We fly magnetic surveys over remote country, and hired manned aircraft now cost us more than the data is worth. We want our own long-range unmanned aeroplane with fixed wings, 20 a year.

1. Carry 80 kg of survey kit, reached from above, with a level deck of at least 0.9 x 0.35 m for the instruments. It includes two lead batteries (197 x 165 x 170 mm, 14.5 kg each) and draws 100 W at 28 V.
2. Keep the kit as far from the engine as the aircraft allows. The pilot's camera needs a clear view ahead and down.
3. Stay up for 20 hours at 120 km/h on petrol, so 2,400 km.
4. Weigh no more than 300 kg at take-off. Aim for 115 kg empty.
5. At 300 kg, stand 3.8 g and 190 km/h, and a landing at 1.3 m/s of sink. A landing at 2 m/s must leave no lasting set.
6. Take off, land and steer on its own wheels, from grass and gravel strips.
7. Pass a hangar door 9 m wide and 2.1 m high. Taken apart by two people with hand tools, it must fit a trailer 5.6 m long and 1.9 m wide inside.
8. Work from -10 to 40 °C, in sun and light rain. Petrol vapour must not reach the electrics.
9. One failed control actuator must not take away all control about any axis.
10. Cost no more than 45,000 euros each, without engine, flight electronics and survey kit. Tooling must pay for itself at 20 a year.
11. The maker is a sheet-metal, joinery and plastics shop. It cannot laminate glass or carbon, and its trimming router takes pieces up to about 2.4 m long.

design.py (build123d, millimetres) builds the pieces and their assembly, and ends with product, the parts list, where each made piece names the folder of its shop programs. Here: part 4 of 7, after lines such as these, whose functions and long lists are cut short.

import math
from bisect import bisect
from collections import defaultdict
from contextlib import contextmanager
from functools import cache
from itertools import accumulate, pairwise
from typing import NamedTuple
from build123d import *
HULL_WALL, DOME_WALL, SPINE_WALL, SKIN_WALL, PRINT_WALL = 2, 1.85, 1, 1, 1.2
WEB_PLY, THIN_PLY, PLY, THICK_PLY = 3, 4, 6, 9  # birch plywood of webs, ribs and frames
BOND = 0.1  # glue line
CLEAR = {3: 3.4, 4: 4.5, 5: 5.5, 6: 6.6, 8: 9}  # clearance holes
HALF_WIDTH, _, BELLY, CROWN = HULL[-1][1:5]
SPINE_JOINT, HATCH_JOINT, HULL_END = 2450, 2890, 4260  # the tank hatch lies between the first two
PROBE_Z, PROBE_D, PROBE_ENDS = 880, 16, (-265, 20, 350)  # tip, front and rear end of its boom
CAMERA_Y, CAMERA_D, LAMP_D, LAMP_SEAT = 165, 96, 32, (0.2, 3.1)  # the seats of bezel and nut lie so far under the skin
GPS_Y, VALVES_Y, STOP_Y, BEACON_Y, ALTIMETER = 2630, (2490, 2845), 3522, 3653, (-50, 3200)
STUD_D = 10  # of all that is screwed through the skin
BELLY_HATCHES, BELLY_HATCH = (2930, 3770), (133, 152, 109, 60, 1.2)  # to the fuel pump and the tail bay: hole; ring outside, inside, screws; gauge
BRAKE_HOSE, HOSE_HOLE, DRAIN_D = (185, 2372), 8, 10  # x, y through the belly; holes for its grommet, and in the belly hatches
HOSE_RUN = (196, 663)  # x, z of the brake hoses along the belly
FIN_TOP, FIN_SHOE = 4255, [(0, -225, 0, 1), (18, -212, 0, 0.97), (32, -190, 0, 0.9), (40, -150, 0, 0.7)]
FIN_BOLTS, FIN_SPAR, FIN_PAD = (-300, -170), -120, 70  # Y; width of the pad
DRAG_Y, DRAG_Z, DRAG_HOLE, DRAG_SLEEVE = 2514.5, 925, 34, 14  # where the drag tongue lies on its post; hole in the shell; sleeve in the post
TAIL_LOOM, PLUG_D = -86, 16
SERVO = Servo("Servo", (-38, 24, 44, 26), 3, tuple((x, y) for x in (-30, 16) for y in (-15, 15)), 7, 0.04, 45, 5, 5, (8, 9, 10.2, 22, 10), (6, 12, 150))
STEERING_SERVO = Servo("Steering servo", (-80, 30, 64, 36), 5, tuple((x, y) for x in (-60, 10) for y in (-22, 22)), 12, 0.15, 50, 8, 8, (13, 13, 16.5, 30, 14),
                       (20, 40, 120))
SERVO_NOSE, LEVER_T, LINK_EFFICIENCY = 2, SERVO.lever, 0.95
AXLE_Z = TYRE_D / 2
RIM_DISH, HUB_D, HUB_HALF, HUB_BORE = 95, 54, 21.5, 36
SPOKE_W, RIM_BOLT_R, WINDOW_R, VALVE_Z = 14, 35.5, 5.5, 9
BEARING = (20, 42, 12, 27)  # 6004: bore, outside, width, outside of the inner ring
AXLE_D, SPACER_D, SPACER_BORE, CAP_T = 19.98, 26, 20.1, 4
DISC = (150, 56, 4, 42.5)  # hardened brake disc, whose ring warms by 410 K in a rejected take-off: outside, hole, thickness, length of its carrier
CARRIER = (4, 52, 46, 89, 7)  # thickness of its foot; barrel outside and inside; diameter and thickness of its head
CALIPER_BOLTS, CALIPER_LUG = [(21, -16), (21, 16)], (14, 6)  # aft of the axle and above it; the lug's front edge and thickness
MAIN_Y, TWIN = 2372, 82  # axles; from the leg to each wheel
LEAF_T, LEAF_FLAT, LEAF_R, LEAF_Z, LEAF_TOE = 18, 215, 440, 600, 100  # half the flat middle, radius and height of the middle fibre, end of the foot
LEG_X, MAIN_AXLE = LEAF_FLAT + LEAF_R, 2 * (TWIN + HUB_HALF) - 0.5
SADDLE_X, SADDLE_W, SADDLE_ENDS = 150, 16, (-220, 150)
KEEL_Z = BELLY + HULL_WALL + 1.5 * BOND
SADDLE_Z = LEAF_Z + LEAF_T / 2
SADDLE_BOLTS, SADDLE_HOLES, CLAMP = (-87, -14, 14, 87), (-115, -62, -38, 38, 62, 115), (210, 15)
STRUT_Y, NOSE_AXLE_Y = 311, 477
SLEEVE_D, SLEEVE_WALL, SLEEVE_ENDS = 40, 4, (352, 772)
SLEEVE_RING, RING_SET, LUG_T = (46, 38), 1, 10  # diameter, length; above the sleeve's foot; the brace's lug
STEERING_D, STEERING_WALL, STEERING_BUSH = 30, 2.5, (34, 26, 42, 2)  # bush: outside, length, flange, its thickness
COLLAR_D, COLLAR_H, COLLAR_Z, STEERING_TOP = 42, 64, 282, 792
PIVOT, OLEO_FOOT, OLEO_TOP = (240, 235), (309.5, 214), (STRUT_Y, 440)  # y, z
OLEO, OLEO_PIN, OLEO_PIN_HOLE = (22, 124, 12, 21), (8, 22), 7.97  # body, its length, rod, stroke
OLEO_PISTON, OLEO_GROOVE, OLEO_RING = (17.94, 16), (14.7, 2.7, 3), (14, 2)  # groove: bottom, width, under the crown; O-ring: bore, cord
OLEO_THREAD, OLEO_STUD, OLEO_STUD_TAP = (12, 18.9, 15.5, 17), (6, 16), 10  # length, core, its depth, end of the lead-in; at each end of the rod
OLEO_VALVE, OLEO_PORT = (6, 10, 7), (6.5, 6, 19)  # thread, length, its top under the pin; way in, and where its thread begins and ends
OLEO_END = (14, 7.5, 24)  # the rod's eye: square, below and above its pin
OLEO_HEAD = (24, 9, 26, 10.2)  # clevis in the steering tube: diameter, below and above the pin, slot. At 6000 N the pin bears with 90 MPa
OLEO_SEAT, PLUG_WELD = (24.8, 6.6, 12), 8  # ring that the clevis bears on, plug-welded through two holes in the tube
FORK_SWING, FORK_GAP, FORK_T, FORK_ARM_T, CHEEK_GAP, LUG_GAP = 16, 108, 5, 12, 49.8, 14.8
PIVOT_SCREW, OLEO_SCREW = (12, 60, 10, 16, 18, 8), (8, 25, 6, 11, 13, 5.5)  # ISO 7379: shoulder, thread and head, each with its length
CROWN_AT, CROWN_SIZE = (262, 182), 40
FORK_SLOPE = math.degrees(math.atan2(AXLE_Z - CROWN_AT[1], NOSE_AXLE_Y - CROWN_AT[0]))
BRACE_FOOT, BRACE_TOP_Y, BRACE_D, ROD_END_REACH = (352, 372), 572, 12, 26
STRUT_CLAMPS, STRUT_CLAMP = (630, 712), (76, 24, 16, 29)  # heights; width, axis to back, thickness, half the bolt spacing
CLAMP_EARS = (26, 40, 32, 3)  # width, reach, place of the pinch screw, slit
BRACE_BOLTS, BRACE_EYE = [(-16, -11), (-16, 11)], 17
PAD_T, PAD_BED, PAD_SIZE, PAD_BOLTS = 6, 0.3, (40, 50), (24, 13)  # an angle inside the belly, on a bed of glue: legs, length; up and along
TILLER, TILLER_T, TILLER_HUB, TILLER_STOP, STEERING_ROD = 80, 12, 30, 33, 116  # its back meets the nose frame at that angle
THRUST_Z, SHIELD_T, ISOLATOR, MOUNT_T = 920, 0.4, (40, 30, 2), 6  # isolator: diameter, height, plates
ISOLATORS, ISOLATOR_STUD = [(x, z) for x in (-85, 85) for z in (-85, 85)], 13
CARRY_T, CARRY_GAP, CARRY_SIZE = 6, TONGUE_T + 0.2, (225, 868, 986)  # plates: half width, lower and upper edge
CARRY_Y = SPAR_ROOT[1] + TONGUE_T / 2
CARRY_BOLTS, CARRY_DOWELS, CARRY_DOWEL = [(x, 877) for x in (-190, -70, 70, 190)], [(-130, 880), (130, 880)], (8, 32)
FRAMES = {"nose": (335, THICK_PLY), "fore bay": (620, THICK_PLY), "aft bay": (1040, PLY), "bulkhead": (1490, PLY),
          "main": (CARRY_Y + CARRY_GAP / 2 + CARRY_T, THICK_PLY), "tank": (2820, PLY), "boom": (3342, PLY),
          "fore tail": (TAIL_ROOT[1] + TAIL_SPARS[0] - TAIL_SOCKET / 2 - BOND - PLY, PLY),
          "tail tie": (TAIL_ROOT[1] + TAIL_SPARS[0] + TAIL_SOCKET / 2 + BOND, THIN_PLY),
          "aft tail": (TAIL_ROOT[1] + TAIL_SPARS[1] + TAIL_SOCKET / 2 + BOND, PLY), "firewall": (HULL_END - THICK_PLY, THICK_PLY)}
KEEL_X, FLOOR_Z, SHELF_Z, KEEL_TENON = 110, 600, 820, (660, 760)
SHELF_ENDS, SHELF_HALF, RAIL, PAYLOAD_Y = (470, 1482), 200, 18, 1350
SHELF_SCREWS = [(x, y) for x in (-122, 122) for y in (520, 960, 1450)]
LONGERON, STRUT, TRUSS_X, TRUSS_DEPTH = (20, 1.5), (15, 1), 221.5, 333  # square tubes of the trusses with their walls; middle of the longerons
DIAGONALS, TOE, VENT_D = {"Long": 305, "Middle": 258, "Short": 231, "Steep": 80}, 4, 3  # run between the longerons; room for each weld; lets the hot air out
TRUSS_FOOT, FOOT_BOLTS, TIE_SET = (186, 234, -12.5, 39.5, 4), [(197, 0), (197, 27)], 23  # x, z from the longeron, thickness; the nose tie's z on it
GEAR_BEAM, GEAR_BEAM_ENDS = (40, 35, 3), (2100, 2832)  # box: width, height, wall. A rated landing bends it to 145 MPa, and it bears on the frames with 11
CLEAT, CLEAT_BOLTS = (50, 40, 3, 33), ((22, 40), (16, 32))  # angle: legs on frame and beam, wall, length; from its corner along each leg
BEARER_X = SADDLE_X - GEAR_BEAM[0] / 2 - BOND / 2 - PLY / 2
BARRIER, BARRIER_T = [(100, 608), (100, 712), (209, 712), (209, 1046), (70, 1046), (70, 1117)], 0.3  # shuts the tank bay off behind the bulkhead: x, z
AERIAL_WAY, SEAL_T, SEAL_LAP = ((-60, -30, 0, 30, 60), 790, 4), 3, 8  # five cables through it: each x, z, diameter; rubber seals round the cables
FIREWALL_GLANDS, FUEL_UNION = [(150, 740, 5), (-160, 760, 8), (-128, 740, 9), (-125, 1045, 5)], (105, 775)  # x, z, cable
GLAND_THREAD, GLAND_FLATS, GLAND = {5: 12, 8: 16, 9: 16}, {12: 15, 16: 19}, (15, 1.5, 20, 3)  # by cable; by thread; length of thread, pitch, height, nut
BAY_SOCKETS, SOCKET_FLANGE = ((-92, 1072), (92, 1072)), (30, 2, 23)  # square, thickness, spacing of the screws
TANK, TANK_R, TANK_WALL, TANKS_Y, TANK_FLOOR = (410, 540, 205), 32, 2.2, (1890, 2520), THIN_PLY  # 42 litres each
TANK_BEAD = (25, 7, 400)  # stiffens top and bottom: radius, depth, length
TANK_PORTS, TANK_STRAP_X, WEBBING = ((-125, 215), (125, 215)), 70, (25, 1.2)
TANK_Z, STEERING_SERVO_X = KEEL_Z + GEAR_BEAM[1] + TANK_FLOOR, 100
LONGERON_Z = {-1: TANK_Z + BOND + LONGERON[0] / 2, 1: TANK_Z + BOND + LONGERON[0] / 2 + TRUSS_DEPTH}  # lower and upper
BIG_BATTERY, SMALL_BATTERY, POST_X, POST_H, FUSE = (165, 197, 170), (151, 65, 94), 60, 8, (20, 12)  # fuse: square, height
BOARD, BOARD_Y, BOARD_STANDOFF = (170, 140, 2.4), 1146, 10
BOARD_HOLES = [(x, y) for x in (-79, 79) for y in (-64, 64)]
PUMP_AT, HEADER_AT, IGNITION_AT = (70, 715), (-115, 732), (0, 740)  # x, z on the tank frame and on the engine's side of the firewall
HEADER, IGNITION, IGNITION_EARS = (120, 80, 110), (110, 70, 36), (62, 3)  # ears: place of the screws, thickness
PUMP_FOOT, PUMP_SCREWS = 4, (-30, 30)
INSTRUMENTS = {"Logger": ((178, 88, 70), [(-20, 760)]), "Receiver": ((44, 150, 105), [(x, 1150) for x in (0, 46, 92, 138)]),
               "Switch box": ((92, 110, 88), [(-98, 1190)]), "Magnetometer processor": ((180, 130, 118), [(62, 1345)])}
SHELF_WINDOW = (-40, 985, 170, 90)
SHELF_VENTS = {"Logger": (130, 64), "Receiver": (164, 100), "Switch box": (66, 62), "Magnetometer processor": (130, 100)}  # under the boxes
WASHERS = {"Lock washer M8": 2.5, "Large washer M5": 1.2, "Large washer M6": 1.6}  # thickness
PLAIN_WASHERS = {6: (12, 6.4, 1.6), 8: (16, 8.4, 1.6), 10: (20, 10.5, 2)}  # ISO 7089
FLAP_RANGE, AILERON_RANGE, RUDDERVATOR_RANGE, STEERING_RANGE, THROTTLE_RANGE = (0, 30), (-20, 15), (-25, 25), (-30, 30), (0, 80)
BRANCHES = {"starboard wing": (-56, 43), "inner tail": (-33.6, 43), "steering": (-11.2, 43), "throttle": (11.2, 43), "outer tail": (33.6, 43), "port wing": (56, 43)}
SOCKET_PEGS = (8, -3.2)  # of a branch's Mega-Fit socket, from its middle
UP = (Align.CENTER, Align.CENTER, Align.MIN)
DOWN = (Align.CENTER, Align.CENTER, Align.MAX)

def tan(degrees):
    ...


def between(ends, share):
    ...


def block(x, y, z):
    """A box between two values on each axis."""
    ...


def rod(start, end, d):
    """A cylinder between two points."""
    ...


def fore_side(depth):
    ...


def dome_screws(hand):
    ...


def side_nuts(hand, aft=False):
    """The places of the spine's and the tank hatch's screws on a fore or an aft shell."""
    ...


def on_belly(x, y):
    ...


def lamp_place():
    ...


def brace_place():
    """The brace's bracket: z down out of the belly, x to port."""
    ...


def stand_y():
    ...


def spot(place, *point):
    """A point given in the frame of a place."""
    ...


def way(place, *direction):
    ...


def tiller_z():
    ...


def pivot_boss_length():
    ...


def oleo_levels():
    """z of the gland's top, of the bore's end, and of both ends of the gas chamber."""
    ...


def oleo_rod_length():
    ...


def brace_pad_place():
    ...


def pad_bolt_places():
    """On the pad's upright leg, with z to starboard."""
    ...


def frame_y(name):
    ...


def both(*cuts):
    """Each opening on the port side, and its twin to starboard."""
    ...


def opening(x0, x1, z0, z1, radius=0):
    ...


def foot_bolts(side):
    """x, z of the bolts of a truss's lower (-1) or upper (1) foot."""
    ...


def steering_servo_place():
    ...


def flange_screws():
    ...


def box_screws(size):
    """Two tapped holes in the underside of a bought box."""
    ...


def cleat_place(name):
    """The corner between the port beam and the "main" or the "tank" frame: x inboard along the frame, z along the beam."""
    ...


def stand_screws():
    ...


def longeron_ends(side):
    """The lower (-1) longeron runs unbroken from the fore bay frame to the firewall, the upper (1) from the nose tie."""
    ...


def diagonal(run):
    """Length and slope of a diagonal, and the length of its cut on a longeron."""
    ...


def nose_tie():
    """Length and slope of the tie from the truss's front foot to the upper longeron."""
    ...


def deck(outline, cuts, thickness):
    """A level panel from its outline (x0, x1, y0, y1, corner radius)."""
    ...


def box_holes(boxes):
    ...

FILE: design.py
@cache
def make_shelf():
    x, y, width, length = SHELF_WINDOW
    cuts = [(x, y, width, length, length / 2 - 1), opening(-95, 95, 510, 690, 30), *box_holes(INSTRUMENTS), *((*p, 4) for p in SHELF_SCREWS)]
    cuts += [(*(sum(run) / len(run) for run in zip(*INSTRUMENTS[name][1])), *size, 15) for name, size in SHELF_VENTS.items()]
    return deck((-SHELF_HALF, SHELF_HALF, *SHELF_ENDS, 70), cuts, PLY)


@cache
def make_fin_pad():
    """Lies on the belly, let into the three last frames, and takes the fin's bolts.."""
    return deck((-FIN_PAD / 2, FIN_PAD / 2, FRAMES["fore tail"][0], HULL_END - BOND), [(0, FIN_TOP + y, CLEAR[6]) for y in FIN_BOLTS], THICK_PLY)


@cache
def make_tank_floor():
    """It ties the lower longerons together.."""
    half, length = TRUSS_X + LONGERON[0] / 2 - 1.5, TANK[1]
    windows = [cut for y in (-172, 0, 172) for cut in ((0, y, 230, 136, 40), *both((192, y, 32, 136, 14)))]
    return deck((-half, half, -length / 2, length / 2, 20), windows, TANK_FLOOR)


def tank_body(depth=0):
    with BuildPart() as body:
        with Locations((0, 0, depth)):
            Box(*(size - 2 * depth for size in TANK), align=UP)
        fillet(body.edges(), TANK_R - depth)
        radius, deep, length = TANK_BEAD
        for z in (deep - radius, TANK[2] + radius - deep):
            with BuildSketch(Plane.XY.offset(z)):
                SlotCenterToCenter(length, 2 * (radius + depth), rotation=90)
                split(bisect_by=Plane.YZ)
            revolve(axis=Axis((0, 0, z), (0, 1, 0)), mode=Mode.SUBTRACT)
    return body.part


@cache
def make_tank():
    with BuildPart() as tank:
        add(tank_body())
        add(tank_body(TANK_WALL), mode=Mode.SUBTRACT)
        with Locations([(*p, TANK[2]) for p in TANK_PORTS]):
            Cylinder(7, 12, mode=Mode.SUBTRACT)
    return tank.part


@cache
def make_tank_fitting(dip):
    """Spin-welded into the tank's top, with a hose barb. The outlet's hose hangs so far down, and its weight follows the fuel."""
    with BuildPart() as fitting:
        Cylinder(14, 4, align=UP)
        Cylinder(4, 22, align=UP)
        Cylinder(6.95, 5, align=DOWN)
        Cylinder(4, dip, align=DOWN)
        if dip > TANK[2] / 2:
            add(rod((0, 0, -dip), (0, 0, 25 - dip), 13))
        Hole(2.5)
    return fitting.part


@cache
def make_strap(length, low, high, radius):
    """A loop of webbing with its buckle, in the XZ plane."""
    width, thickness = WEBBING
    with BuildPart() as strap:
        with BuildSketch(Plane.XZ) as loop:
            for grow, mode in ((thickness, Mode.ADD), (0, Mode.SUBTRACT)):
                add(strap_outline(length / 2 + grow, low - grow, high + grow, radius + grow), mode=mode)
            with Locations((0, high + 3.5)):
                Rectangle(30, 6)
        extrude(loop.sketch, amount=width / 2, both=True)
    return strap.part


def strap_outline(half, low, high, radius):
    with BuildSketch() as outline:
        Polygon((-half, low), (half, low), (half, high), (-half, high), align=None)
        fillet(outline.vertices().group_by(Axis.Y)[-1], radius)
    return outline.sketch


def battery_posts(size):
    """Minus and plus."""
    return [(x, size[1] / 2 - 10, size[2] + POST_H) for x in (-POST_X, POST_X)]


@cache
def make_battery(size):
    with BuildPart() as battery:
        Box(*size, align=UP)
        fillet(battery.edges().group_by(Axis.Z)[-1].filter_by(Axis.Y), 2)
        with Locations(battery_posts(size)):
            Cylinder(7, POST_H, align=DOWN)
            Cylinder(3, 10, align=DOWN, mode=Mode.SUBTRACT)
    return battery.part


@cache
def make_terminal_fuse():
    """Screwed onto a battery's plus post."""
    with BuildPart() as fuse:
        with BuildSketch():
            RectangleRounded(FUSE[0], FUSE[0], 2)
            Circle(CLEAR[6] / 2, mode=Mode.SUBTRACT)
        extrude(amount=FUSE[1])
    return fuse.part


@cache
def make_power_board():
    """The bare board.."""
    length, width, thickness = BOARD
    pegs = [(x + side * SOCKET_PEGS[0], y + SOCKET_PEGS[1], 3) for x, y in BRANCHES.values() for side in (-1, 1)]
    return deck((-length / 2, length / 2, -width / 2, width / 2, 3), [*((*p, 3.2) for p in BOARD_HOLES), *pegs], thickness)


@cache
def make_box(size, sockets=(), fins=0):
    """A bought unit in its case, with round sockets on top at (x, y, diameter, height), and cooling fins along its front half."""
    length, width, height = size
    with BuildPart() as box:
        with BuildSketch():
            RectangleRounded(length, width, 3)
        extrude(amount=height)
        for k in range(fins):
            add(block((x := between((8 - length / 2, length / 2 - 12), k / (fins - 1)), x + 4), (-width / 2, 0), (height - 14, height)), mode=Mode.SUBTRACT)
        for x, y, d, high in sockets:
            add(rod((x, y, height), (x, y, height + high), d))
        with Locations(box_screws(size)):
            Cylinder(2, 10, align=UP, mode=Mode.SUBTRACT)
    return box.part


@cache
def make_logger():
    """Controller with cooling slots and four plug-in modules with their latches and BNC plugs."""
    size = length, width, height = INSTRUMENTS["Logger"][0]
    with BuildPart() as logger:
        add(make_box(size, (*((x, y, 13, 26) for x in (32, 55) for y in (-27, -9, 9, 27)), (-35, 0, 11, 18))))
        for z in range(12, height - 8, 9):
            add(block((-58, -12), (-width / 2, 3 - width / 2), (z, z + 4)), mode=Mode.SUBTRACT)
            add(block((-length / 2, 18 - length / 2), (-width / 2, width / 2), (z + 2, z + 6)), mode=Mode.SUBTRACT)
        for x in (9, 32, 55, 78):
            add(block((x - 7, x + 7), (-width / 2 - 3, -width / 2), (height - 42, height - 4)))
            add(block((x - 12, x - 11), (-width / 2, width / 2), (height - 8, height)), mode=Mode.SUBTRACT)
    return logger.part


@cache
def make_receiver():
    size = INSTRUMENTS["Receiver"][0]
    with BuildPart() as receiver:
        add(make_box(size, ((0, -55, 14, 20), (0, -25, 12, 16), (0, 10, 6, 10), (0, 40, 6, 10))))
        add([rod((0, -size[1] / 2, z), (0, -size[1] / 2 - 14, z), 11) for z in (40, 80)])
    return receiver.part


@cache
def make_processor():
    """Its face plate stands out at both ends, with a hole in each corner."""
    size = length, width, height = INSTRUMENTS["Magnetometer processor"][0]
    with BuildPart() as processor:
        add(make_box(size))
        with BuildSketch(Plane.XY.offset(height)):
            RectangleRounded(length + 32, width, 3)
            with GridLocations(length + 16, width - 24, 2, 2):
                Circle(2.5, mode=Mode.SUBTRACT)
        extrude(amount=-3)
    return processor.part


@cache
def make_switch_box():
    size = INSTRUMENTS["Switch box"][0]
    with BuildPart() as box:
        add(make_box(size))
        add([block((-34, -18), (-size[1] / 2 - 4, -size[1] / 2), (z, z + 16)) for z in (20, 48)])
        add(rod((28, -size[1] / 2, 50), (28, -size[1] / 2 - 12, 50), 9))
    return box.part


@cache
def make_puck(length, width, height, stud=True):
    """A low antenna, with a stud through the skin."""
    with BuildPart() as puck:
        with BuildSketch():
            RectangleRounded(length, width, 0.45 * width if stud else 8)
        extrude(amount=height)
        fillet(puck.edges().group_by(Axis.Z)[-1], height / 2)
        if stud:
            Cylinder(STUD_D / 2, 14, align=DOWN)
    return puck.part


@cache
def make_skin_fitting(d, height):
    """Antenna foot, fuel valve, switch or beacon, with a stud through the skin."""
    with BuildPart() as fitting:
        Cylinder(d / 2, height, align=UP)
        fillet(fitting.edges().group_by(Axis.Z)[-1], d / 5)
        Cylinder(STUD_D / 2, 14, align=DOWN)
    return fitting.part


@cache
def make_whip(height):
    with BuildPart() as whip:
        Cone(5, 2.5 if height > 100 else 4, height, align=UP)
    return whip.part


@cache
def make_pitot():
    """z from the boom's mouth forward."""
    tip, mouth, _ = PROBE_ENDS
    with BuildPart() as pitot:
        with BuildSketch(Plane.XZ):
            Polygon((1.5, -50), (5.95, -50), (5.95, 0), (8, 0), (6, 25), (6, mouth - tip - 14), (2.5, mouth - tip), (1.5, mouth - tip), align=None)
        revolve(axis=Axis.Z)
    return pitot.part


@cache
def make_camera_bubble():
    r = CAMERA_D / 2
    with BuildPart() as bubble:
        with BuildSketch(Plane.XZ):
            with BuildLine():
                outer, inner = CenterArc((0, 2), r, 0, 90), CenterArc((0, 2), r - 1.5, 0, 90)
                Line(outer @ 1, inner @ 1)
                Polyline(inner @ 0, (r - 1.5, -26), (5, -26), (5, -30), (r, -30), outer @ 0)
            make_face()
        revolve(axis=Axis.Z)
    return bubble.part


@cache
def make_camera():
    """Pan and tilt head inside the bubble; x is aft."""
    with BuildPart() as camera:
        add(rod((0, 0, -26), (0, 0, 0), 44))
        with Locations((0, 0, 12)):
            Sphere(26)
        add(rod((0, 0, 12), (-30, 0, 27), 24))
    return camera.part


@cache
def make_nose_lamp():
    with BuildPart() as lamp:
        Cylinder(LAMP_D / 2, 45, align=DOWN)
        Cone(LAMP_D / 2 + 2, LAMP_D / 2, 1, align=UP)  # bezel
    return lamp.part


@cache
def make_connector():
    """Half of a keyed connector that mates as the panel is pushed home; its face lies on z = 0."""
    with BuildPart() as half:
        Cylinder(PLUG_D / 2, 14, align=DOWN)
        with Locations((0, 0, -14)):
            Cone(4, PLUG_D / 2 - 1, 8, align=DOWN)
    return half.part


@cache
def make_panel_socket():
    """A round socket with a square flange, which lies on z = 0."""
    square, thickness, _ = SOCKET_FLANGE
    with BuildPart() as socket:
        with BuildSketch():
            RectangleRounded(square, square, 3)
            with Locations(flange_screws()):
                Circle(CLEAR[3] / 2, mode=Mode.SUBTRACT)
        extrude(amount=thickness)
        add(rod((0, 0, -14), (0, 0, 12), PLUG_D))
    return socket.part


@cache
def make_fuel_union():
    """Takes the petrol through the firewall; its hexagon lies on z = 0."""
    with BuildPart() as union:
        add(make_nut(10, 6))
        add([rod((0, 0, -18), (0, 0, 6), STUD_D), rod((0, 0, -32), (0, 0, 20), 6.5)])
        Hole(2)
    return union.part


@cache
def make_gland_nut(thread):
    with BuildPart() as nut:
        with BuildSketch():
            RegularPolygon(GLAND_FLATS[thread] / 2, 6, major_radius=False)
            Circle(thread / 2, mode=Mode.SUBTRACT)
        extrude(amount=GLAND[3])
    return nut.part


@cache
def make_cable_gland(cable):
    """Its hexagon lies on z = 0; the cap has closed its seal on the cable."""
    thread, (length, _, height, _) = GLAND_THREAD[cable], GLAND
    with BuildPart() as gland:
        add(rod((0, 0, -length), (0, 0, height), thread))
        chamfer(gland.edges().group_by(Axis.Z)[-1], 2)
        for low, high in ((0, 4), (8, height - 4)):
            with BuildSketch(Plane.XY.offset(low)):
                RegularPolygon(GLAND_FLATS[thread] / 2, 6, major_radius=False)
            extrude(amount=high - low)
        Hole(cable / 2)
    return gland.part


@cache
def make_fuel_pump():
    """Pump with filter and pressure regulator; its foot lies on z = 0."""
    with BuildPart() as pump:
        Box(24, 76, PUMP_FOOT, align=UP)
        Box(24, 24, 10, align=UP)
        add(rod((-55, 0, 28), (55, 0, 28), 40))
        add(rod((-72, 0, 28), (72, 0, 28), 8))
        with Locations([(0, y) for y in PUMP_SCREWS]):
            Cylinder(CLEAR[4] / 2, PUMP_FOOT, align=UP, mode=Mode.SUBTRACT)
    return pump.part


@cache
def make_ignition():
    reach, thickness = IGNITION_EARS
    with BuildPart() as box:
        Box(*IGNITION, align=UP)
        Box(2 * reach + 14, 24, thickness, align=UP)
        with Locations((-reach, 0), (reach, 0)):
            Hole(CLEAR[4] / 2)
    return box.part


@cache
def make_servo_case(servo):
    """x along the shaft."""
    back, front, width, thickness = servo.case
    with BuildPart() as case:
        with BuildSketch(Plane.YZ.offset(back)):
            with Locations((0, thickness / 2)):
                RectangleRounded(width, thickness, 3)
        extrude(amount=front - back)
        add(rod((4, 0, thickness / 2), (front, 0, thickness / 2), 1.43 * servo.square + 0.04), mode=Mode.SUBTRACT)
        add(rod((8, 0, thickness / 2), (12, 0, thickness / 2), thickness - 7), mode=Mode.SUBTRACT)
        with Locations(*servo.screws):
            Cylinder(servo.screw / 2, 2 * servo.screw, align=UP, mode=Mode.SUBTRACT)
    return case.part


@cache
def make_servo_output(servo):
    """Shaft with its last gear and a square for the arm; z along it, from the shoulder."""
    back = servo.case[1] + SERVO_NOSE
    with BuildPart() as output:
        Cylinder(1.43 * servo.square / 2, back - 4.5, align=DOWN)
        add(rod((0, 0, 8.05 - back), (0, 0, 11.95 - back), servo.case[3] - 8))
        Box(servo.square, servo.square, servo.lever - 0.2, align=UP)
        add(rod((0, 0, servo.lever - 12), (0, 0, servo.lever), 5), mode=Mode.SUBTRACT)
    return output.part


@cache
def make_ball_stud(servo):
    ball, stand, length, _, _ = servo.joint
    with BuildPart() as stud:
        Cylinder(servo.thread / 2, length, align=DOWN)
        with BuildSketch():
            RegularPolygon(0.7 * servo.thread, 6, major_radius=False)
        extrude(amount=3)
        Cylinder(ball / 4, stand, align=UP)
        with Locations((0, 0, stand)):
            Sphere(ball / 2)
    return stud.part


@cache
def make_ball_socket(servo):
    """The ball's centre is the origin; the shank runs along x."""
    ball, _, _, length, thread = servo.joint
    with BuildPart() as socket:
        with Locations((0, 0, -0.35 * ball)):
            Cylinder(0.8 * ball, 1.1 * ball, align=UP)
        chamfer(socket.edges().group_by(Axis.Z)[-1], ball / 4)
        add(rod((ball / 2 + 1, 0, 0), (length, 0, 0), ball))
        add(rod((length - thread, 0, 0), (length, 0, 0), servo.thread), mode=Mode.SUBTRACT)
        Sphere(ball / 2 + 0.03, mode=Mode.SUBTRACT)
    return socket.part


@cache
def make_shoulder_screw(shoulder, length, d, thread, head, height):
    """ISO 7379; the shoulder is ground to f9."""
    with BuildPart() as screw:
        Cylinder(head / 2, height, align=UP)
        Cylinder(shoulder / 2 - 0.015, length, align=DOWN)
        Cylinder(d / 2, length + thread, align=DOWN)
        with BuildSketch(Plane.XY.offset(height)):
            RegularPolygon(shoulder / 4, 6, major_radius=False)
        extrude(amount=-height / 2, mode=Mode.SUBTRACT)
    return screw.part


@cache
def make_cap_screw(d, length):
    """ISO 4762."""
    head, key = {3: (5.5, 2.5), 4: (7, 3), 5: (8.5, 4), 6: (10, 5), 8: (13, 6)}[d]
    with BuildPart() as screw:
        Cylinder(head / 2, d, align=UP)
        Cylinder(d / 2, length, align=DOWN)
        with BuildSketch(Plane.XY.offset(d)):
            RegularPolygon(key / 2, 6, major_radius=False)
        extrude(amount=-d / 2, mode=Mode.SUBTRACT)
    return screw.part


@cache
def make_button_screw(d, length):
    """ISO 7380, and pan-head tapping screws."""
    head, key = {3: (5.7, 2), 3.5: (6.9, 2), 4: (7.6, 2.5), 5: (9.5, 3), 6: (10.5, 4), 8: (14, 5)}[d]
    with BuildPart() as screw:
        Cone(head / 2, 0.55 * head / 2, 0.55 * d, align=UP)
        Cylinder(d / 2, length, align=DOWN)
        with BuildSketch(Plane.XY.offset(0.55 * d)):
            RegularPolygon(key / 2, 6, major_radius=False)
        extrude(amount=-0.35 * d, mode=Mode.SUBTRACT)
    return screw.part


@cache
def make_nut(d, height):
    with BuildPart() as nut:
        with BuildSketch():
            RegularPolygon({3: 5.5, 4: 7, 5: 8, 6: 10, 8: 13, 10: 16, 12: 18}[d] / 2, 6, major_radius=False)
            Circle(d / 2, mode=Mode.SUBTRACT)
        extrude(amount=height)
    return nut.part


@cache
def make_pressed_nut(shank, length, body, height, thread=4):
    """Broaching nut or tee nut."""
    with BuildPart() as nut:
        Cylinder(body / 2, height, align=UP)
        Cylinder(shank / 2, length, align=DOWN)
        Hole(thread / 2)
    return nut.part


@cache
def make_pin(d, length):
    """ISO 8734."""
    with BuildPart() as pin:
        Cylinder(d / 2, length, align=UP)
    return pin.part


@cache
def make_stud_rod(d, length):
    """Threaded rod, from z = 0 down."""
    with BuildPart() as bar:
        Cylinder(d / 2, length, align=DOWN)
    return bar.part


PORT, AFT, ABOVE = Vector(1, 0, 0), Vector(0, 1, 0), Vector(0, 0, 1)
STARBOARD, FORE, BELOW = -PORT, -AFT, -ABOVE
ALONG = Rot(0, 0, 90)  # lays a piece's x aft
ACROSS = Rot(0, 90, 0)  # lays a piece's z along x
OVER = Rot(180, 0, 0)
REARWARD = Rot(-90, 0, 0)  # lays a piece's z aft
REAR_FRAMES = ["Tank frame-1", "Boom frame-1", "Fore tail frame-1", "Aft tail frame-1", "Firewall-1"]


class Bench:
    """Notes each copy as it goes in: its place, its body, what it is joined to and where it comes from.

    Everything is written for the port side; while hand is -1 it is mirrored to starboard."""

    def __init__(self):
        self.hand, self.body, self.order = 1, "airframe", []
        self.places, self.lists, self.bodies = defaultdict(list), defaultdict(list), defaultdict(list, airframe=[])

    def sides(self):
        for self.hand, side in ((1, "Port"), (-1, "Starboard")):
            yield side
        self.hand = 1

    def xyz(self, point):
        x, y, z = point
        return [round(self.hand * x, 6), round(y, 6), round(z, 6)]

    def copy(self, piece, at=Location(), body=None, turn=Location(), **joins):
        """A piece that is not its own mirror image about XZ is given the turn that makes it one."""
        if self.hand < 0:
            x, z = (Vector(-v.X, v.Y, v.Z) for v in (way(at, 1, 0, 0), way(at, 0, 0, 1)))
            at = Plane(tuple(self.xyz(at.position)), x_dir=x, z_dir=z).location * turn
        self.places[piece].append(at)
        name = f"{piece}-{len(self.places[piece])}"
        self.bodies[body or self.body].append(name)
        for how, others in joins.items():
            self.join(name, others, how)
        return name

    def join(self, name, others, how):
        self.lists["joins"] += [[name, other, how] for other in ([others] if isinstance(others, str) else others)]

    def step(self, names, come=None, travel=60):
        """come: the direction that they come from, or "tied" for straps."""
        how = {} if come is None else {"in_place": come} if isinstance(come, str) else {"from": self.xyz(come), "travel": round(travel)}
        self.order.append({"put": names, **how})
        return names

    def swerve(self, *moves):
        """The way of the last step goes on outward by these moves."""
        step = self.order[-1]
        travel = step.pop("travel")
        step["path"] = [[v * travel for v in step.pop("from")], *map(self.xyz, moves)]

    def put(self, piece, at=Location(), come=None, travel=60, **more):
        return self.step([self.copy(piece, at, **more)], come, travel)[0]

    def drive_in(self, piece, places, travel=30, **more):
        """Screws, nuts and the like, each along its own z."""
        batches = defaultdict(list)
        for at in places:
            batches[tuple(round(v, 6) for v in way(at, 0, 0, 1))].append(self.copy(piece, at, **more))
        return [name for come, names in batches.items() for name in self.step(names, come, travel)]

    def washed(self, washer, d, places, **more):
        """Lays a washer of that kind, if any, on each place, and gives the places on top."""
        if washer:
            self.drive_in(f"{washer} washer M{d}", places, 15, **more)
        return [at * Pos(0, 0, WASHERS[f"{washer} washer M{d}"] if washer else 0) for at in places]

    def screw(self, head, d, length, places, washer=None, **more):
        return self.drive_in(f"{head} screw M{d}x{length}", self.washed(washer, d, places, **more), length + 3, **more)

    def bolt(self, d, length, places, grip, washer=None, recess=0, **more):
        self.screw("Cap", d, length, places, washer, **more)
        backs = self.washed(washer, d, [at * Pos(0, 0, -grip) * OVER for at in places], **more)
        self.drive_in(f"Lock nut M{d}", backs, length - grip + 2 + recess, **more)

    @contextmanager
    def aside(self, come, travel, body=None):
        """What is put within is built aside, and then goes in as one."""
        outer, self.order, self.body = (self.order, self.body), [], body or self.body
        yield
        self.lists["groups"].append(name := f"set {len(self.lists['groups']) + 1}")
        outer[0].append({"group": name, "steps": self.order})
        self.order, self.body = outer
        self.step(["@" + name], come, travel)

    def hinge(self, name, on, at, axis, span=None, **more):
        """The joint has the name of the body that it moves."""
        joint = {"name": name, "type": "hinge", "on": on, "moves": name, "at": self.xyz(at), "axis": [self.hand * v for v in self.xyz(axis)], **more}
        self.lists["joints"].append(joint | ({"range": list(span)} if span else {}))

    def drive(self, joint, servo, ratios=(1,), kind=SERVO):
        """Torque and speed are the least that the linkage gives over the joint's range."""
        *torques, speed = kind.rating
        rated, peak = (math.floor(10 * torque * min(ratios) * LINK_EFFICIENCY) / 10 for torque in torques)
        self.lists["drives"].append({"joint": joint, "by": servo, "rated": rated, "peak": peak, "speed": math.floor(speed / max(ratios))})


def frame_at(name):
    return Pos(0, frame_y(name), 0)


def on_face(name, x, z, side):
    """A place on the front (-1) or rear (1) face of a frame, with z out of it and x across."""
    return Pos(x, frame_y(name) + side * FRAMES[name][1] / 2, z) * Rot(-90 * side, 0, 0)


def outside_firewall(x, z):
    return on_face("firewall", x, z, 1) * Pos(0, 0, SHIELD_T)


def build_truss(bench):
    """A side truss, TIG-welded in a flat jig. The diagonals meet the upper longeron at each frame; the last comes down ahead of the cooling duct,
    and behind it the longerons and the bonded shell share the engine's 860 N. Gives the longerons."""
    sole, inner = LONGERON_Z[-1] + LONGERON[0] / 2 + BOND, TRUSS_X - (LONGERON[0] - STRUT[0]) / 2
    lower = bench.put("Lower longeron", Pos(TRUSS_X, longeron_ends(-1)[0], LONGERON_Z[-1]) * ALONG)
    posts = sum(FRAMES["bulkhead"]) + TOE + STRUT[0] / 2, FRAMES["fore tail"][0] - TOE - STRUT[0] / 2
    members = [bench.put("Truss post", Pos(inner, y, sole) * ALONG * Rot(0, -90, 0), PORT, 30, weld=lower) for y in posts]
    members.append(bench.put("Drag post", Pos(TRUSS_X, DRAG_Y + LONGERON[0] / 2, sole) * ALONG * Rot(0, -90, 0), PORT, 30, weld=lower))
    bench.drive_in("Drag sleeve", [Pos(TRUSS_X, DRAG_Y, DRAG_Z) * REARWARD], glue=members[-1])
    mains = CARRY_Y - (sum(FRAMES["main"]) - CARRY_Y), sum(FRAMES["main"])
    bays = [("Long", posts[0] + STRUT[0] / 2, mains[0]), ("Middle", mains[1], FRAMES["tank"][0]), ("Short", sum(FRAMES["tank"]), FRAMES["boom"][0]),
            ("Short", sum(FRAMES["boom"]), posts[1] - STRUT[0] / 2), ("Steep", sum(FRAMES["fore tail"]))]
    for name, *ends in bays:
        run, (_, slope, cut) = DIAGONALS[name], diagonal(DIAGONALS[name])
        for y, sense in zip(ends, (1, -1)):
            foot = Pos(inner, y + sense * (TOE + cut / 2 + run), sole)
            members.append(bench.put(f"{name} diagonal", foot * Rot(0, 0, -90 * sense) * Rot(0, -slope, 0), PORT, 30, weld=lower))
    upper = bench.put("Upper longeron", Pos(TRUSS_X, longeron_ends(1)[0], LONGERON_Z[1]) * ALONG, ABOVE, 30, weld=members)
    _, _, low, high, thickness = TRUSS_FOOT
    front, back = longeron_ends(-1)[0] - thickness / 2, longeron_ends(-1)[1] + thickness / 2
    feet = [bench.put("Truss foot", Pos(0, y, LONGERON_Z[side] - side * (low + high) / 2), come, 20, weld=longeron)
            for y, side, come, longeron in ((front, -1, FORE, lower), (back, -1, AFT, lower), (back, 1, AFT, upper))]
    start = Pos(TRUSS_X, longeron_ends(-1)[0] + BOND, LONGERON_Z[-1] + TIE_SET)
    bench.put("Nose tie", start * ALONG * Rot(0, -nose_tie()[1], 0), PORT, 30, weld=[feet[0], upper])
    return lower, upper


def build_firewall(bench):
    wall = bench.put("Firewall", frame_at("firewall"))
    bench.put("Heat shield", Pos(0, HULL_END + SHIELD_T / 2, 0), AFT, 20, glue=wall)
    for x, z, cable in FIREWALL_GLANDS:
        bench.drive_in(f"Cable gland {cable}", [outside_firewall(x, z)], 20)
        bench.drive_in(f"Gland nut M{GLAND_THREAD[cable]}", [on_face("firewall", x, z, -1)], 10)
    bench.drive_in("Fuel union", [outside_firewall(*FUEL_UNION)], 40)
    bench.drive_in("Thin nut M10", [on_face("firewall", *FUEL_UNION, -1)], 26)
    bench.drive_in("Big tee nut", [on_face("firewall", x, THRUST_Z + z, -1) for x, z in ISOLATORS], 12, press=wall)
    ears = [(IGNITION_AT[0] + x, IGNITION_AT[1]) for x in (-IGNITION_EARS[0], IGNITION_EARS[0])]
    bench.drive_in("Tee nut", [on_face("firewall", *p, -1) for p in ears], 10, press=wall)
    bench.put("Ignition unit", outside_firewall(*IGNITION_AT), AFT)
    bench.screw("Button", 4, 16, [outside_firewall(*p) * Pos(0, 0, IGNITION_EARS[1]) for p in ears])
    return wall


def build_bulkhead(bench):
    bulkhead, back = bench.put("Bulkhead", frame_at("bulkhead")), sum(FRAMES["bulkhead"]) + BOND / 2
    barrier = bench.put("Vapour barrier", Pos(0, back + BARRIER_T / 2, 0), AFT, 20, glue=bulkhead)
    bench.put("Aerial seal", Pos(0, back + BARRIER_T + SEAL_T / 2, AERIAL_WAY[1]), AFT, 20, glue=barrier)
    for side in bench.sides():
        bench.put(f"{side} loom seal", Pos(0, back + SEAL_T / 2, 0), AFT, 20, glue=bulkhead)
        bench.drive_in(f"Grommet {HOSE_HOLE}", [on_face("bulkhead", *HOSE_RUN, -1)], 10, press=bulkhead)
    return bulkhead


def fit_cleat(bench, name):
    at, wall = cleat_place(name), CLEAT[2]
    bench.put("Gear cleat", at, way(at, 0, 0, 1), 20)
    bench.screw("Button", 5, 20, [at * Pos(x, 0, wall) for x in CLEAT_BOLTS[0]])
    bench.drive_in("Lock nut M5", bench.washed("Large", 5, [at * Pos(x, 0, -FRAMES[name][1]) * OVER for x in CLEAT_BOLTS[0]]), 12)
    bench.bolt(5, 50, [at * Pos(-GEAR_BEAM[0], 0, z) * Rot(0, -90, 0) for z in CLEAT_BOLTS[1]], GEAR_BEAM[0] + wall)


def build_skeleton(bench):
    """It is bonded in a jig."""
    bulkhead = build_bulkhead(bench)
    webs = [bench.put("Keel web", Pos(KEEL_X, 0, 0) * ALONG, FORE, 20, glue=bulkhead) for _ in bench.sides()]
    bays = [bench.put(f"{name.capitalize()} frame", frame_at(name), BELOW, 300, glue=webs) for name in ("fore bay", "aft bay")]
    with bench.aside(FORE, 20):
        keel = bench.put("Brace keel", Pos(PAD_T + THICK_PLY / 2, 0, 0) * ALONG, glue=bays[0])
        bench.put("Brace pad", brace_pad_place(), STARBOARD, 20)
        bench.bolt(6, 30, pad_bolt_places(), PAD_T + THICK_PLY, "Large")
    bench.put("Nose frame", frame_at("nose"), FORE, 20, glue=[*webs, keel])
    bearers, beams, longerons = [], [], []
    for k, _ in enumerate(bench.sides()):
        bench.put("Shelf rail", Pos(SHELF_SCREWS[-1][0], 0, SHELF_Z) * ALONG, ABOVE, 40, glue=webs[k])
        bearers.append(bench.put("Tank bearer", Pos(BEARER_X, 0, 0) * ALONG, AFT, 20, glue=bulkhead))
        beams.append(bench.put("Gear beam", Pos(SADDLE_X, MAIN_Y, KEEL_Z) * ALONG, BELOW, 50, glue=bearers[-1]))
        bench.put("Nut bar", Pos(SADDLE_X, MAIN_Y, KEEL_Z + GEAR_BEAM[2]) * ALONG, AFT, GEAR_BEAM_ENDS[1] - MAIN_Y + CLAMP[0], glue=beams[-1])
    with bench.aside(ABOVE, 60):
        front = CARRY_Y - (frame_y("main") - CARRY_Y)
        mains = [bench.put("Main frame", Pos(0, front, 0), glue=beams)]
        plates = [bench.put("Carry-through plate", Pos(0, CARRY_Y - (CARRY_GAP + CARRY_T) / 2, 0), AFT, 20)]
        bench.drive_in("Carry-through spacer", [Pos(x, CARRY_Y - CARRY_GAP / 2, z) * REARWARD for x, z in CARRY_BOLTS], 20)
        plates.append(bench.put("Carry-through plate", Pos(0, CARRY_Y + (CARRY_GAP + CARRY_T) / 2, 0), AFT, 20))
        # The plates are drilled and reamed as a pair, and the dowels keep their bores in line
        bench.drive_in("Carry-through dowel", [Pos(x, CARRY_Y - CARRY_DOWEL[1] / 2, z) * REARWARD for x, z in CARRY_DOWELS], 40, press=plates)
        mains.append(bench.put("Main frame", frame_at("main"), AFT, 20, glue=beams))
        bench.bolt(6, 65, [on_face("main", x, z, 1) for x, z in CARRY_BOLTS], CARRY_GAP + 2 * (CARRY_T + THICK_PLY), "Large")
    with bench.aside(ABOVE, 60):
        tank = bench.put("Tank frame", frame_at("tank"), glue=beams)
        bench.drive_in("Tee nut", [on_face("tank", PUMP_AT[0], PUMP_AT[1] + z, -1) for z in PUMP_SCREWS], 10, press=tank)
        bench.put("Fuel pump", on_face("tank", *PUMP_AT, 1), AFT)
        bench.screw("Button", 4, 10, [on_face("tank", PUMP_AT[0], PUMP_AT[1] + z, 1) * Pos(0, 0, PUMP_FOOT) for z in PUMP_SCREWS])
        bench.put("Header tank", on_face("tank", *HEADER_AT, 1), AFT)
        bench.screw("Button", 4, 12, [on_face("tank", HEADER_AT[0] + x, HEADER_AT[1], -1) for x, _ in box_screws(HEADER)])
    for _ in bench.sides():
        fit_cleat(bench, "main")
        fit_cleat(bench, "tank")
    floors = [bench.put("Tank floor", Pos(0, y, TANK_Z - TANK_FLOOR), ABOVE, 60, glue=rails) for y, rails in zip(TANKS_Y, (bearers, beams))]
    rear = []
    for side in bench.sides():
        with bench.aside(PORT, 60):
            longerons.append(build_truss(bench))
        lower, upper = longerons[-1]
        bench.join(lower, [bays[1], bulkhead, *mains, tank, *floors, *rear], "glue")
        bench.join(upper, [bulkhead, *mains, tank, *rear], "glue")
        if side == "Port":
            rear = [bench.put(f"{name.capitalize()} frame", frame_at(name), STARBOARD, 60, glue=[lower, upper]) for name in ("boom", "fore tail", "aft tail")]
            with bench.aside(AFT, 40):
                wall = build_firewall(bench)
        thickness = TRUSS_FOOT[4]
        bench.bolt(6, 25, [on_face("fore bay", *p, 1) * Pos(0, 0, thickness) for p in foot_bolts(-1)], thickness + THICK_PLY, "Large")
        bench.bolt(6, 25, [outside_firewall(*p) for level in (-1, 1) for p in foot_bolts(level)], thickness + THICK_PLY + SHIELD_T, "Large")
    for ends in pairwise(map(frame_y, ("tank", "boom", "fore tail"))):
        for side, pair in zip((-1, 1), zip(*longerons)):
            face = Pos(0, between(ends, 0.5), LONGERON_Z[side] + side * (LONGERON[0] / 2 + BOND))
            bench.drive_in("Cross brace", [face * Rot(90 - 90 * side, 0, 0)], 120, glue=list(pair))
    bench.put("Stand socket", Pos(0, stand_y(), KEEL_Z), FORE, 20)
    bench.screw("Button", 5, 20, [on_face("boom", *p, 1) for p in stand_screws()], "Large")
    bench.put("Fin pad", Pos(0, 0, KEEL_Z), BELOW, 30, glue=[*rear[1:], wall])


def close_sides(bench):
    """The four shells close round the skeleton and the nose leg."""
    nose, bulkhead, bays, mains = "Nose frame-1", "Bulkhead-1", ["Fore bay frame-1", "Aft bay frame-1"], ["Main frame-1", "Main frame-2"]
    shells, rings = [], []
    nuts = [under(at) for at in seated(dome_screws(1) + side_nuts(1), fore_side(HULL_WALL))]
    for k, side in enumerate(bench.sides()):
        whole, members = Rot(0, 0, 180), [f"{piece}-{k + 1}" for piece in ("Gear beam", "Tank bearer")]
        with bench.aside((PORT + BELOW * tan(2)).normalized(), 300):
            fore = bench.put(f"{side} fore shell", turn=whole, glue=[nose, *bays, bulkhead, *mains, *members, *shells[:1]])
            bench.drive_in("Broach nut", nuts, 10, press=fore)
            if side == "Port":  # the lamp's nut is tightened once both shells are on
                bench.drive_in("Nose lamp", [lamp_place() * Pos(0, 0, -LAMP_SEAT[0])], 60)
                bench.drive_in("Lamp nut", [under(lamp_place(), LAMP_SEAT[1])], 46)
        with bench.aside(PORT, 300):
            aft = bench.put(f"{side} aft shell", turn=whole, glue=[fore, mains[1], *REAR_FRAMES, members[0], "Fin pad-1", "Stand socket-1", *shells[1:], *rings])
            bench.drive_in("Broach nut", [under(at, HULL_WALL) for at in side_nuts(1, aft=True)], 10, press=aft)
        shells += [fore, aft]
        if side == "Port":
            rings = [bench.put("Belly ring", Pos(0, y, KEEL_Z), STARBOARD, 340, glue=aft) for y in BELLY_HATCHES]
    bench.join("Brace pad-1", shells[2], "glue")
    boom = bench.put("Probe boom", Pos(0, PROBE_ENDS[1], PROBE_Z) * Rot(-90, 0, 0), FORE, 400, glue=nose)
    bench.put("Pitot probe", Pos(0, PROBE_ENDS[1], PROBE_Z) * Rot(90, 0, 0), FORE, glue=boom)
    chin = on_belly(0, CAMERA_Y)
    bench.step([bench.copy("Camera bubble", chin, glue=shells[::2]), bench.copy("Camera", chin)], way(chin, 0, 0, 1))
    skin_fitting(bench, "Altimeter", on_belly(*ALTIMETER), HULL_WALL)


def seated(places, body):
    """Places moved along their z onto the surface of a lofted body."""
    hits = [(at, [point for point, _ in body.find_intersection_points(Axis(at.position, way(at, 0, 0, 1)))]) for at in places]
    return [Location(min(points, key=lambda p: (p - at.position).length), at.orientation) for at, points in hits]


def under(place, depth=0):
    """The inside of a curved skin under a place on it, with z inward."""
    return place * Pos(0, 0, -depth - BOND / 2) * OVER


def skin_fitting(bench, piece, at, wall):
    bench.drive_in(piece, [at])
    bench.drive_in("Thin nut M10", [under(at, wall)], 16)


def shaft_place(case, kind=SERVO):
    """The shoulder of a servo's shaft, with z along it."""
    return case * Pos(kind.case[1] + SERVO_NOSE, 0, kind.case[3] / 2) * ACROSS


def arm_place(case, stud, pushrod, side, kind=SERVO):
    """The servo's arm, turned so that its ball lies a pushrod's length from the ball of a stud; side picks one of the two solutions."""
    shaft = shaft_place(case, kind)
    x, y, _ = spot(shaft.inverse() * stud, 0, 0, kind.joint[1])
    reach = math.hypot(x, y)
    opening = math.acos((kind.arm ** 2 + reach ** 2 - pushrod ** 2) / (2 * kind.arm * reach))
    return shaft * Rot(0, 0, math.degrees(math.atan2(y, x) + side * opening))


def link_ratios(case, stud, pushrod, side, hinge_line, span, kind=SERVO):
    """Turns of the servo to one of the joint, at nine places along the joint's range."""
    ratios, (origin, axis) = [], hinge_line
    for k in range(9):
        moved = Pos(origin) * Location((0, 0, 0), tuple(axis), between(span, k / 8)) * Pos(-origin) * stud
        arm = arm_place(case, moved, pushrod, side, kind)
        near, far = spot(arm, kind.arm, 0, kind.lever + kind.joint[1]), spot(moved, 0, 0, kind.joint[1])
        ratios.append(abs(axis.cross(far - origin).dot(far - near) / way(arm, 0, 0, 1).cross(near - arm.position).dot(far - near)))
    return ratios


def fit_servo(bench, case, arm, body, kind=SERVO):
    """A servo with its arm, which is a body of its own."""
    servo = bench.step([bench.copy(f"{kind.name} case", case), bench.copy(f"{kind.name} output", arm, body)])
    bench.hinge(body, "airframe", arm.position, way(arm, 0, 0, 1))
    bench.put(f"{kind.name} arm", arm, way(arm, 0, 0, 1), 10, body=body)
    seat = arm * Pos(0, 0, kind.lever)
    bench.screw("Button", 5, 10, [seat], None if kind is SERVO else "Large", body=body)
    return servo

def fit_pushrod(bench, arm, stud, moved, length, kind=SERVO):
    """Two angle joints on a threaded rod, from a servo's arm to the stud of the body that it moves."""
    (_, stand, stud_length, reach, thread), ball, nut = kind.joint, "Ball" if kind is SERVO else "Steering ball", f"Thin nut M{kind.thread}"
    studs, axis, body = (arm * Pos(kind.arm, 0, kind.lever), stud), way(stud, 0, 0, 1), moved + " pushrod"
    balls, bar = [spot(at, 0, 0, stand) for at in studs], length - 2 * (reach - thread + 1)
    line = (balls[1] - balls[0]).normalized()
    sockets = [Plane(centre, x_dir=line * sense, z_dir=axis - line * axis.dot(line)).location for centre, sense in zip(balls, (1, -1))]
    with bench.aside(axis, stud_length + 3):
        bench.step([bench.copy(f"{ball} stud", studs[0], moved + " arm"), bench.copy(f"{ball} socket", sockets[0], body)])
        bench.put(f"Pushrod M{kind.thread}x{bar}", sockets[0] * Pos((length + bar) / 2, 0, 0) * ACROSS, line, thread + 4, body=body)
        bench.put(nut, sockets[0] * Pos(reach, 0, 0) * ACROSS, line, length, body=body)
        bench.step([bench.copy(f"{ball} stud", studs[1], moved), bench.copy(f"{ball} socket", sockets[1], body)], line, thread + 4)
    for at, on, lever in zip(studs, (moved + " arm", moved), (kind.lever, TILLER_T if moved == "steering" else LEVER_T)):
        bench.drive_in(nut, [at * Pos(0, 0, -lever) * OVER], stud_length - 2, body=on)
    bench.hinge(body, moved + " arm", balls[0], axis, type="ball")
    bench.lists["loops"].append({"type": "ball", "between": [body, moved], "at": bench.xyz(balls[1]), "axis": bench.xyz(axis)})


def fit_wheel(bench, at, body, on, come, braked=False, kind=""):
    """A wheel about the z of a place; a brake disc lies towards -z."""
    with bench.aside(come, 120, body):
        tyre = bench.step([bench.copy((kind + piece).capitalize(), at) for piece in ("tyre", "inner tube")])[0]
        rims = [bench.drive_in((kind + "rim half").capitalize(), [half], 60, press=tyre)[0] for half in (at, at * OVER)]
        seats = [at * Rot(0, 0, turn) * Pos(RIM_BOLT_R, 0, HUB_HALF) for turn in (60, 180, 300)]
        if braked:
            carrier = at * Pos(0, 0, -HUB_HALF) * OVER
            bench.drive_in("Disc carrier", [carrier])
            bench.bolt(5, 55, seats, 2 * HUB_HALF + CARRIER[0], recess=DISC[3])
            bench.drive_in("Brake disc", [carrier * Pos(0, 0, DISC[3])])
            bench.screw("Button", 5, 12, [carrier * Rot(0, 0, turn) * Pos(RIM_BOLT_R, 0, DISC[3] + DISC[2]) for turn in (0, 120, 240)])
        else:
            bench.bolt(5, 50, seats, 2 * HUB_HALF)
        bench.drive_in("Bearing spacer", [at * Pos(0, 0, BEARING[2] - HUB_HALF)], 40, body=on)
        for rim, half in zip(rims, (at, at * OVER)):
            seat = half * Pos(0, 0, HUB_HALF - BEARING[2])
            bench.step([bench.copy("Bearing outer ring", seat, press=rim), bench.copy("Bearing inner ring", seat, on)], way(half, 0, 0, 1), 80)
    bench.hinge(body, on, at.position, PORT)
    bench.lists["wheels"].append([body, tyre])


def build_main_gear(bench):
    for side in bench.sides():
        bench.drive_in(f"Grommet {HOSE_HOLE}", [Pos(*BRAKE_HOSE, BELLY) * OVER], 10, press=f"{side} aft shell-1")
        bench.drive_in("Saddle washer", [Pos(SADDLE_X, MAIN_Y + y, KEEL_Z) * OVER for y in SADDLE_BOLTS], 10)
        bench.put("Saddle", Pos(SADDLE_X, MAIN_Y, SADDLE_Z) * ALONG, BELOW)
    bench.put("Main spring", Pos(0, MAIN_Y, SADDLE_Z), BELOW)
    for side in bench.sides():
        low = LEAF_Z - LEAF_T / 2 - CLAMP[1]
        bench.put("Spring clamp", Pos(SADDLE_X, MAIN_Y, low) * ALONG, BELOW, 20)
        bench.screw("Cap", 8, 90, [Pos(SADDLE_X, MAIN_Y + y, low) * OVER for y in SADDLE_BOLTS], "Lock")
        hub = Pos(LEG_X, MAIN_Y, AXLE_Z) * ACROSS * ALONG
        bench.drive_in("Main axle", [hub * Pos(0, 0, -MAIN_AXLE / 2)], MAIN_AXLE)
        for where, leg in (("inner", hub * OVER), ("outer", hub)):
            out = way(leg, 0, 0, 1)
            bench.drive_in("Leg spacer", [leg * Pos(0, 0, LEAF_T / 2)], 120)
            fit_wheel(bench, leg * Pos(0, 0, TWIN), f"{side.lower()} {where} wheel", "airframe", out, braked=where == "inner")
            bench.drive_in("Axle cap", [leg * Pos(0, 0, TWIN + HUB_HALF)])
            cap = leg * Pos(0, 0, TWIN + HUB_HALF + CAP_T)
            bench.drive_in("Lock washer M8", [cap], 40)
            bench.drive_in("Button screw M8x20", [cap * Pos(0, 0, WASHERS["Lock washer M8"])], 40)
            if where == "inner":
                bench.put("Brake caliper", leg, AFT, 100)
                bench.screw("Cap", 6, 20, [hub * Pos(y, z, LEAF_T / 2 + CALIPER_LUG[1]) for y, z in CALIPER_BOLTS])


def brace_ends():
    """The eyes of the brace lie beside its lug and its bracket."""
    x = FORK_T / 2 + 4.5
    return Vector(x, *BRACE_FOOT), spot(brace_place(), x, 0, BRACE_EYE)


def brace_length():
    return round(math.dist(*map(tuple, brace_ends())) - 2 * ROD_END_REACH)


def build_oleo(bench, at):
    """It is filled with oil and charged through its valve before it goes into the leg."""
    (gland, bore, *_), up, half, length = oleo_levels(), way(at, 0, 0, 1), OLEO_STUD[1] / 2, oleo_rod_length()
    level = lambda z: at * Pos(0, 0, z)
    body = bench.put("Oleo body", at)
    bench.put("Oleo orifice", level(bore), -up, 60, press=body)
    with bench.aside(-up, 35, "oleo rod"):
        bench.put("Oleo piston", level(gland))
        bench.put("Oleo seal", level(gland + OLEO_PISTON[1] - OLEO_GROOVE[2] - OLEO_GROOVE[1] / 2), "opened")
        bench.put("Stud M6x16", level(gland + half), -up, 12)
        bench.put("Oleo rod", level(gland - length), -up, 12)
    bench.put("Oleo gland", level(gland), -up, length + 5)
    bench.put("Stud M6x16", level(gland - length + half), -up, 12, body="oleo rod")
    bench.put("Oleo eye", level(gland - length - OLEO_END[2]), -up, 12, body="oleo rod")
    bench.put("Oleo valve", level(-OLEO_VALVE[2]), up, 30)


def build_nose_gear(bench):
    strut = lambda z: Pos(0, STRUT_Y, z)
    bush = STEERING_BUSH[3]
    blocks = [bench.put("Strut clamp", strut(z), FORE) for z in STRUT_CLAMPS]
    bench.screw("Button", 6, 20, [on_face("nose", x * STRUT_CLAMP[3], z + STRUT_CLAMP[2] / 2, 1) for x in (-1, 1) for z in STRUT_CLAMPS], "Large")
    with bench.aside(BELOW, 300):
        sleeve = bench.put("Strut sleeve", strut(SLEEVE_ENDS[0]), clamp=blocks)
        bench.put("Sleeve ring", strut(STRUT_CLAMPS[0] - SLEEVE_RING[1]), BELOW, 300, weld=sleeve)  # takes the landing's shock up into the clamp
        ring = bench.put("Sleeve ring", strut(SLEEVE_ENDS[0] + RING_SET), BELOW, weld=sleeve)  # TIG, as all welds in metal
        bench.put("Brace lug", Pos((FORK_T - LUG_T) / 2, 0, 0) * ALONG, AFT, weld=ring)
        bench.drive_in("Steering bush", [strut(SLEEVE_ENDS[0]) * OVER], press=sleeve)
    bench.screw("Cap", 6, 25, [strut(z + STRUT_CLAMP[2] / 2) * Pos(CLAMP_EARS[0] / 2, -CLAMP_EARS[2], 0) * ACROSS for z in STRUT_CLAMPS])
    bench.drive_in("Steering bush", [strut(SLEEVE_ENDS[1])], press=sleeve)
    foot, top = Vector(0, *OLEO_FOOT), Vector(0, *OLEO_TOP)
    with bench.aside(BELOW, STEERING_TOP - SLEEVE_ENDS[0] + 10, "steering"):
        tube = bench.put("Steering tube", strut(COLLAR_Z))
        seat = strut(OLEO_TOP[1] + OLEO_HEAD[2])
        bench.put("Oleo seat", seat, BELOW, 210, weld=tube)  # the plug welds are dressed flush
        collar = bench.put("Steering collar", strut(SLEEVE_ENDS[0] - bush - BOND - COLLAR_H), BELOW, 80, weld=tube)
        arm = bench.put("Pivot arm", ALONG, FORE, weld=collar)
        pivot, half = Pos(0, *PIVOT) * ACROSS, pivot_boss_length() / 2
        boss = bench.drive_in("Pivot boss", [pivot * Pos(0, 0, -half)], 60, weld=arm)
        bench.drive_in("Pivot bush", [end * Pos(0, 0, half) for end in (pivot, pivot * OVER)], press=boss)
        oleo = Plane(top, x_dir=(0, top.Z - foot.Z, foot.Y - top.Y), z_dir=top - foot).location
        with bench.aside(BELOW, 210):
            head = bench.put("Oleo head", Pos(top))
            with bench.aside(BELOW, 25, "oleo"):
                build_oleo(bench, oleo)
            bench.drive_in("Oleo pin", [Pos(top) * ACROSS * Pos(0, 0, -OLEO_PIN[1] / 2)], 30, press=head)
        bench.drive_in("Cap screw M6x25", [seat * Pos(0, 0, OLEO_SEAT[2])], STEERING_TOP - OLEO_TOP[1])
    bench.drive_in("Steering shim", [strut(SLEEVE_ENDS[1] + bush)], 25)
    tiller = strut(tiller_z()) * Rot(0, 0, -90)
    bench.put("Tiller", tiller, ABOVE, 25, body="steering")
    bench.bolt(5, 70, [Pos(-TILLER_HUB, STRUT_Y, tiller_z() + TILLER_T / 2) * Rot(0, -90, 0)], 2 * TILLER_HUB, body="steering")
    bench.hinge("steering", "airframe", (0, STRUT_Y, SLEEVE_ENDS[0]), ABOVE, STEERING_RANGE)
    case, stud = steering_servo_place(), tiller * Pos(TILLER, 0, TILLER_T)
    lever = arm_place(case, stud, STEERING_ROD, 1, STEERING_SERVO)
    with bench.aside(FORE, 20):
        servo = fit_servo(bench, case, lever, "steering arm", STEERING_SERVO)
    bench.screw("Button", 5, 18, [case * Pos(x, y, -THICK_PLY) * OVER for x, y in STEERING_SERVO.screws], "Large")
    fit_pushrod(bench, lever, stud, "steering", STEERING_ROD, STEERING_SERVO)
    # With 166 of trail, it holds 170 N of side force at the tyre and 345 N at its peak; the wheel bears 450 N
    bench.drive("steering", servo, link_ratios(case, stud, STEERING_ROD, 1, (tiller.position, ABOVE), STEERING_RANGE, STEERING_SERVO), STEERING_SERVO)

    fork = Pos(0, *CROWN_AT) * ALONG * Rot(0, -FORK_SLOPE, 0)
    with bench.aside(BELOW, 80, "fork"):
        crown = bench.put("Fork crown", fork)
        for y in (-1, 1):
            for piece, gap in (("Oleo lug", LUG_GAP), ("Fork cheek", CHEEK_GAP)):
                bench.put(piece, fork * Pos(0, y * (gap + FORK_T) / 2, 0), way(fork, 0, 0, 1), 40, weld=crown)
        for y in (-1, 1):
            bench.put("Fork leg", fork * Pos(0, y * (FORK_GAP + FORK_T) / 2, 0), way(fork, 0, y, 0), weld=crown)
    for name, (_, length, d, thread, *_), gap, at in (("Pivot", PIVOT_SCREW, CHEEK_GAP, PIVOT), ("Oleo", OLEO_SCREW, LUG_GAP, OLEO_FOOT)):
        head = Pos(gap / 2 + FORK_T, *at) * ACROSS
        bench.drive_in(f"{name} screw", [head], length + thread + 2, body="fork")
        seat = head * Pos(0, 0, -length) * OVER  # the nut tightens on the shoulder, and doesn't pinch the joint
        bench.drive_in(f"Washer M{d}", [seat], thread + 2, body="fork")
        bench.drive_in(f"Lock nut M{d}", [seat * Pos(0, 0, PLAIN_WASHERS[d][2])], thread + 2, body="fork")
    hub = Pos(0, NOSE_AXLE_Y, AXLE_Z) * ACROSS * ALONG
    with bench.aside(AFT, 160, "fork"):
        bench.put("Nose axle", hub * Pos(0, 0, -FORK_GAP / 2))
        fit_wheel(bench, hub, "nose wheel", "fork", PORT, kind="nose ")
        for half in (hub, hub * OVER):
            bench.drive_in("Fork spacer", [half * Pos(0, 0, HUB_HALF)], 40)
    bench.screw("Button", 8, 20, [half * Pos(0, 0, FORK_GAP / 2 + FORK_T) for half in (hub, hub * OVER)], "Lock", body="fork")
    # The gas in the oleo holds the fork out
    bench.hinge("fork", "steering", (0, *PIVOT), PORT, (0, FORK_SWING), holds_by="load")
    bench.hinge("oleo", "steering", top, PORT)
    bench.lists["joints"].append({"name": "oleo rod", "type": "slide", "on": "oleo", "moves": "oleo rod", "at": bench.xyz(foot),
                                  "axis": bench.xyz((top - foot).normalized()), "range": [0, OLEO[3]]})
    bench.lists["loops"].append({"between": ["oleo rod", "fork"], "at": bench.xyz(foot), "axis": list(PORT)})
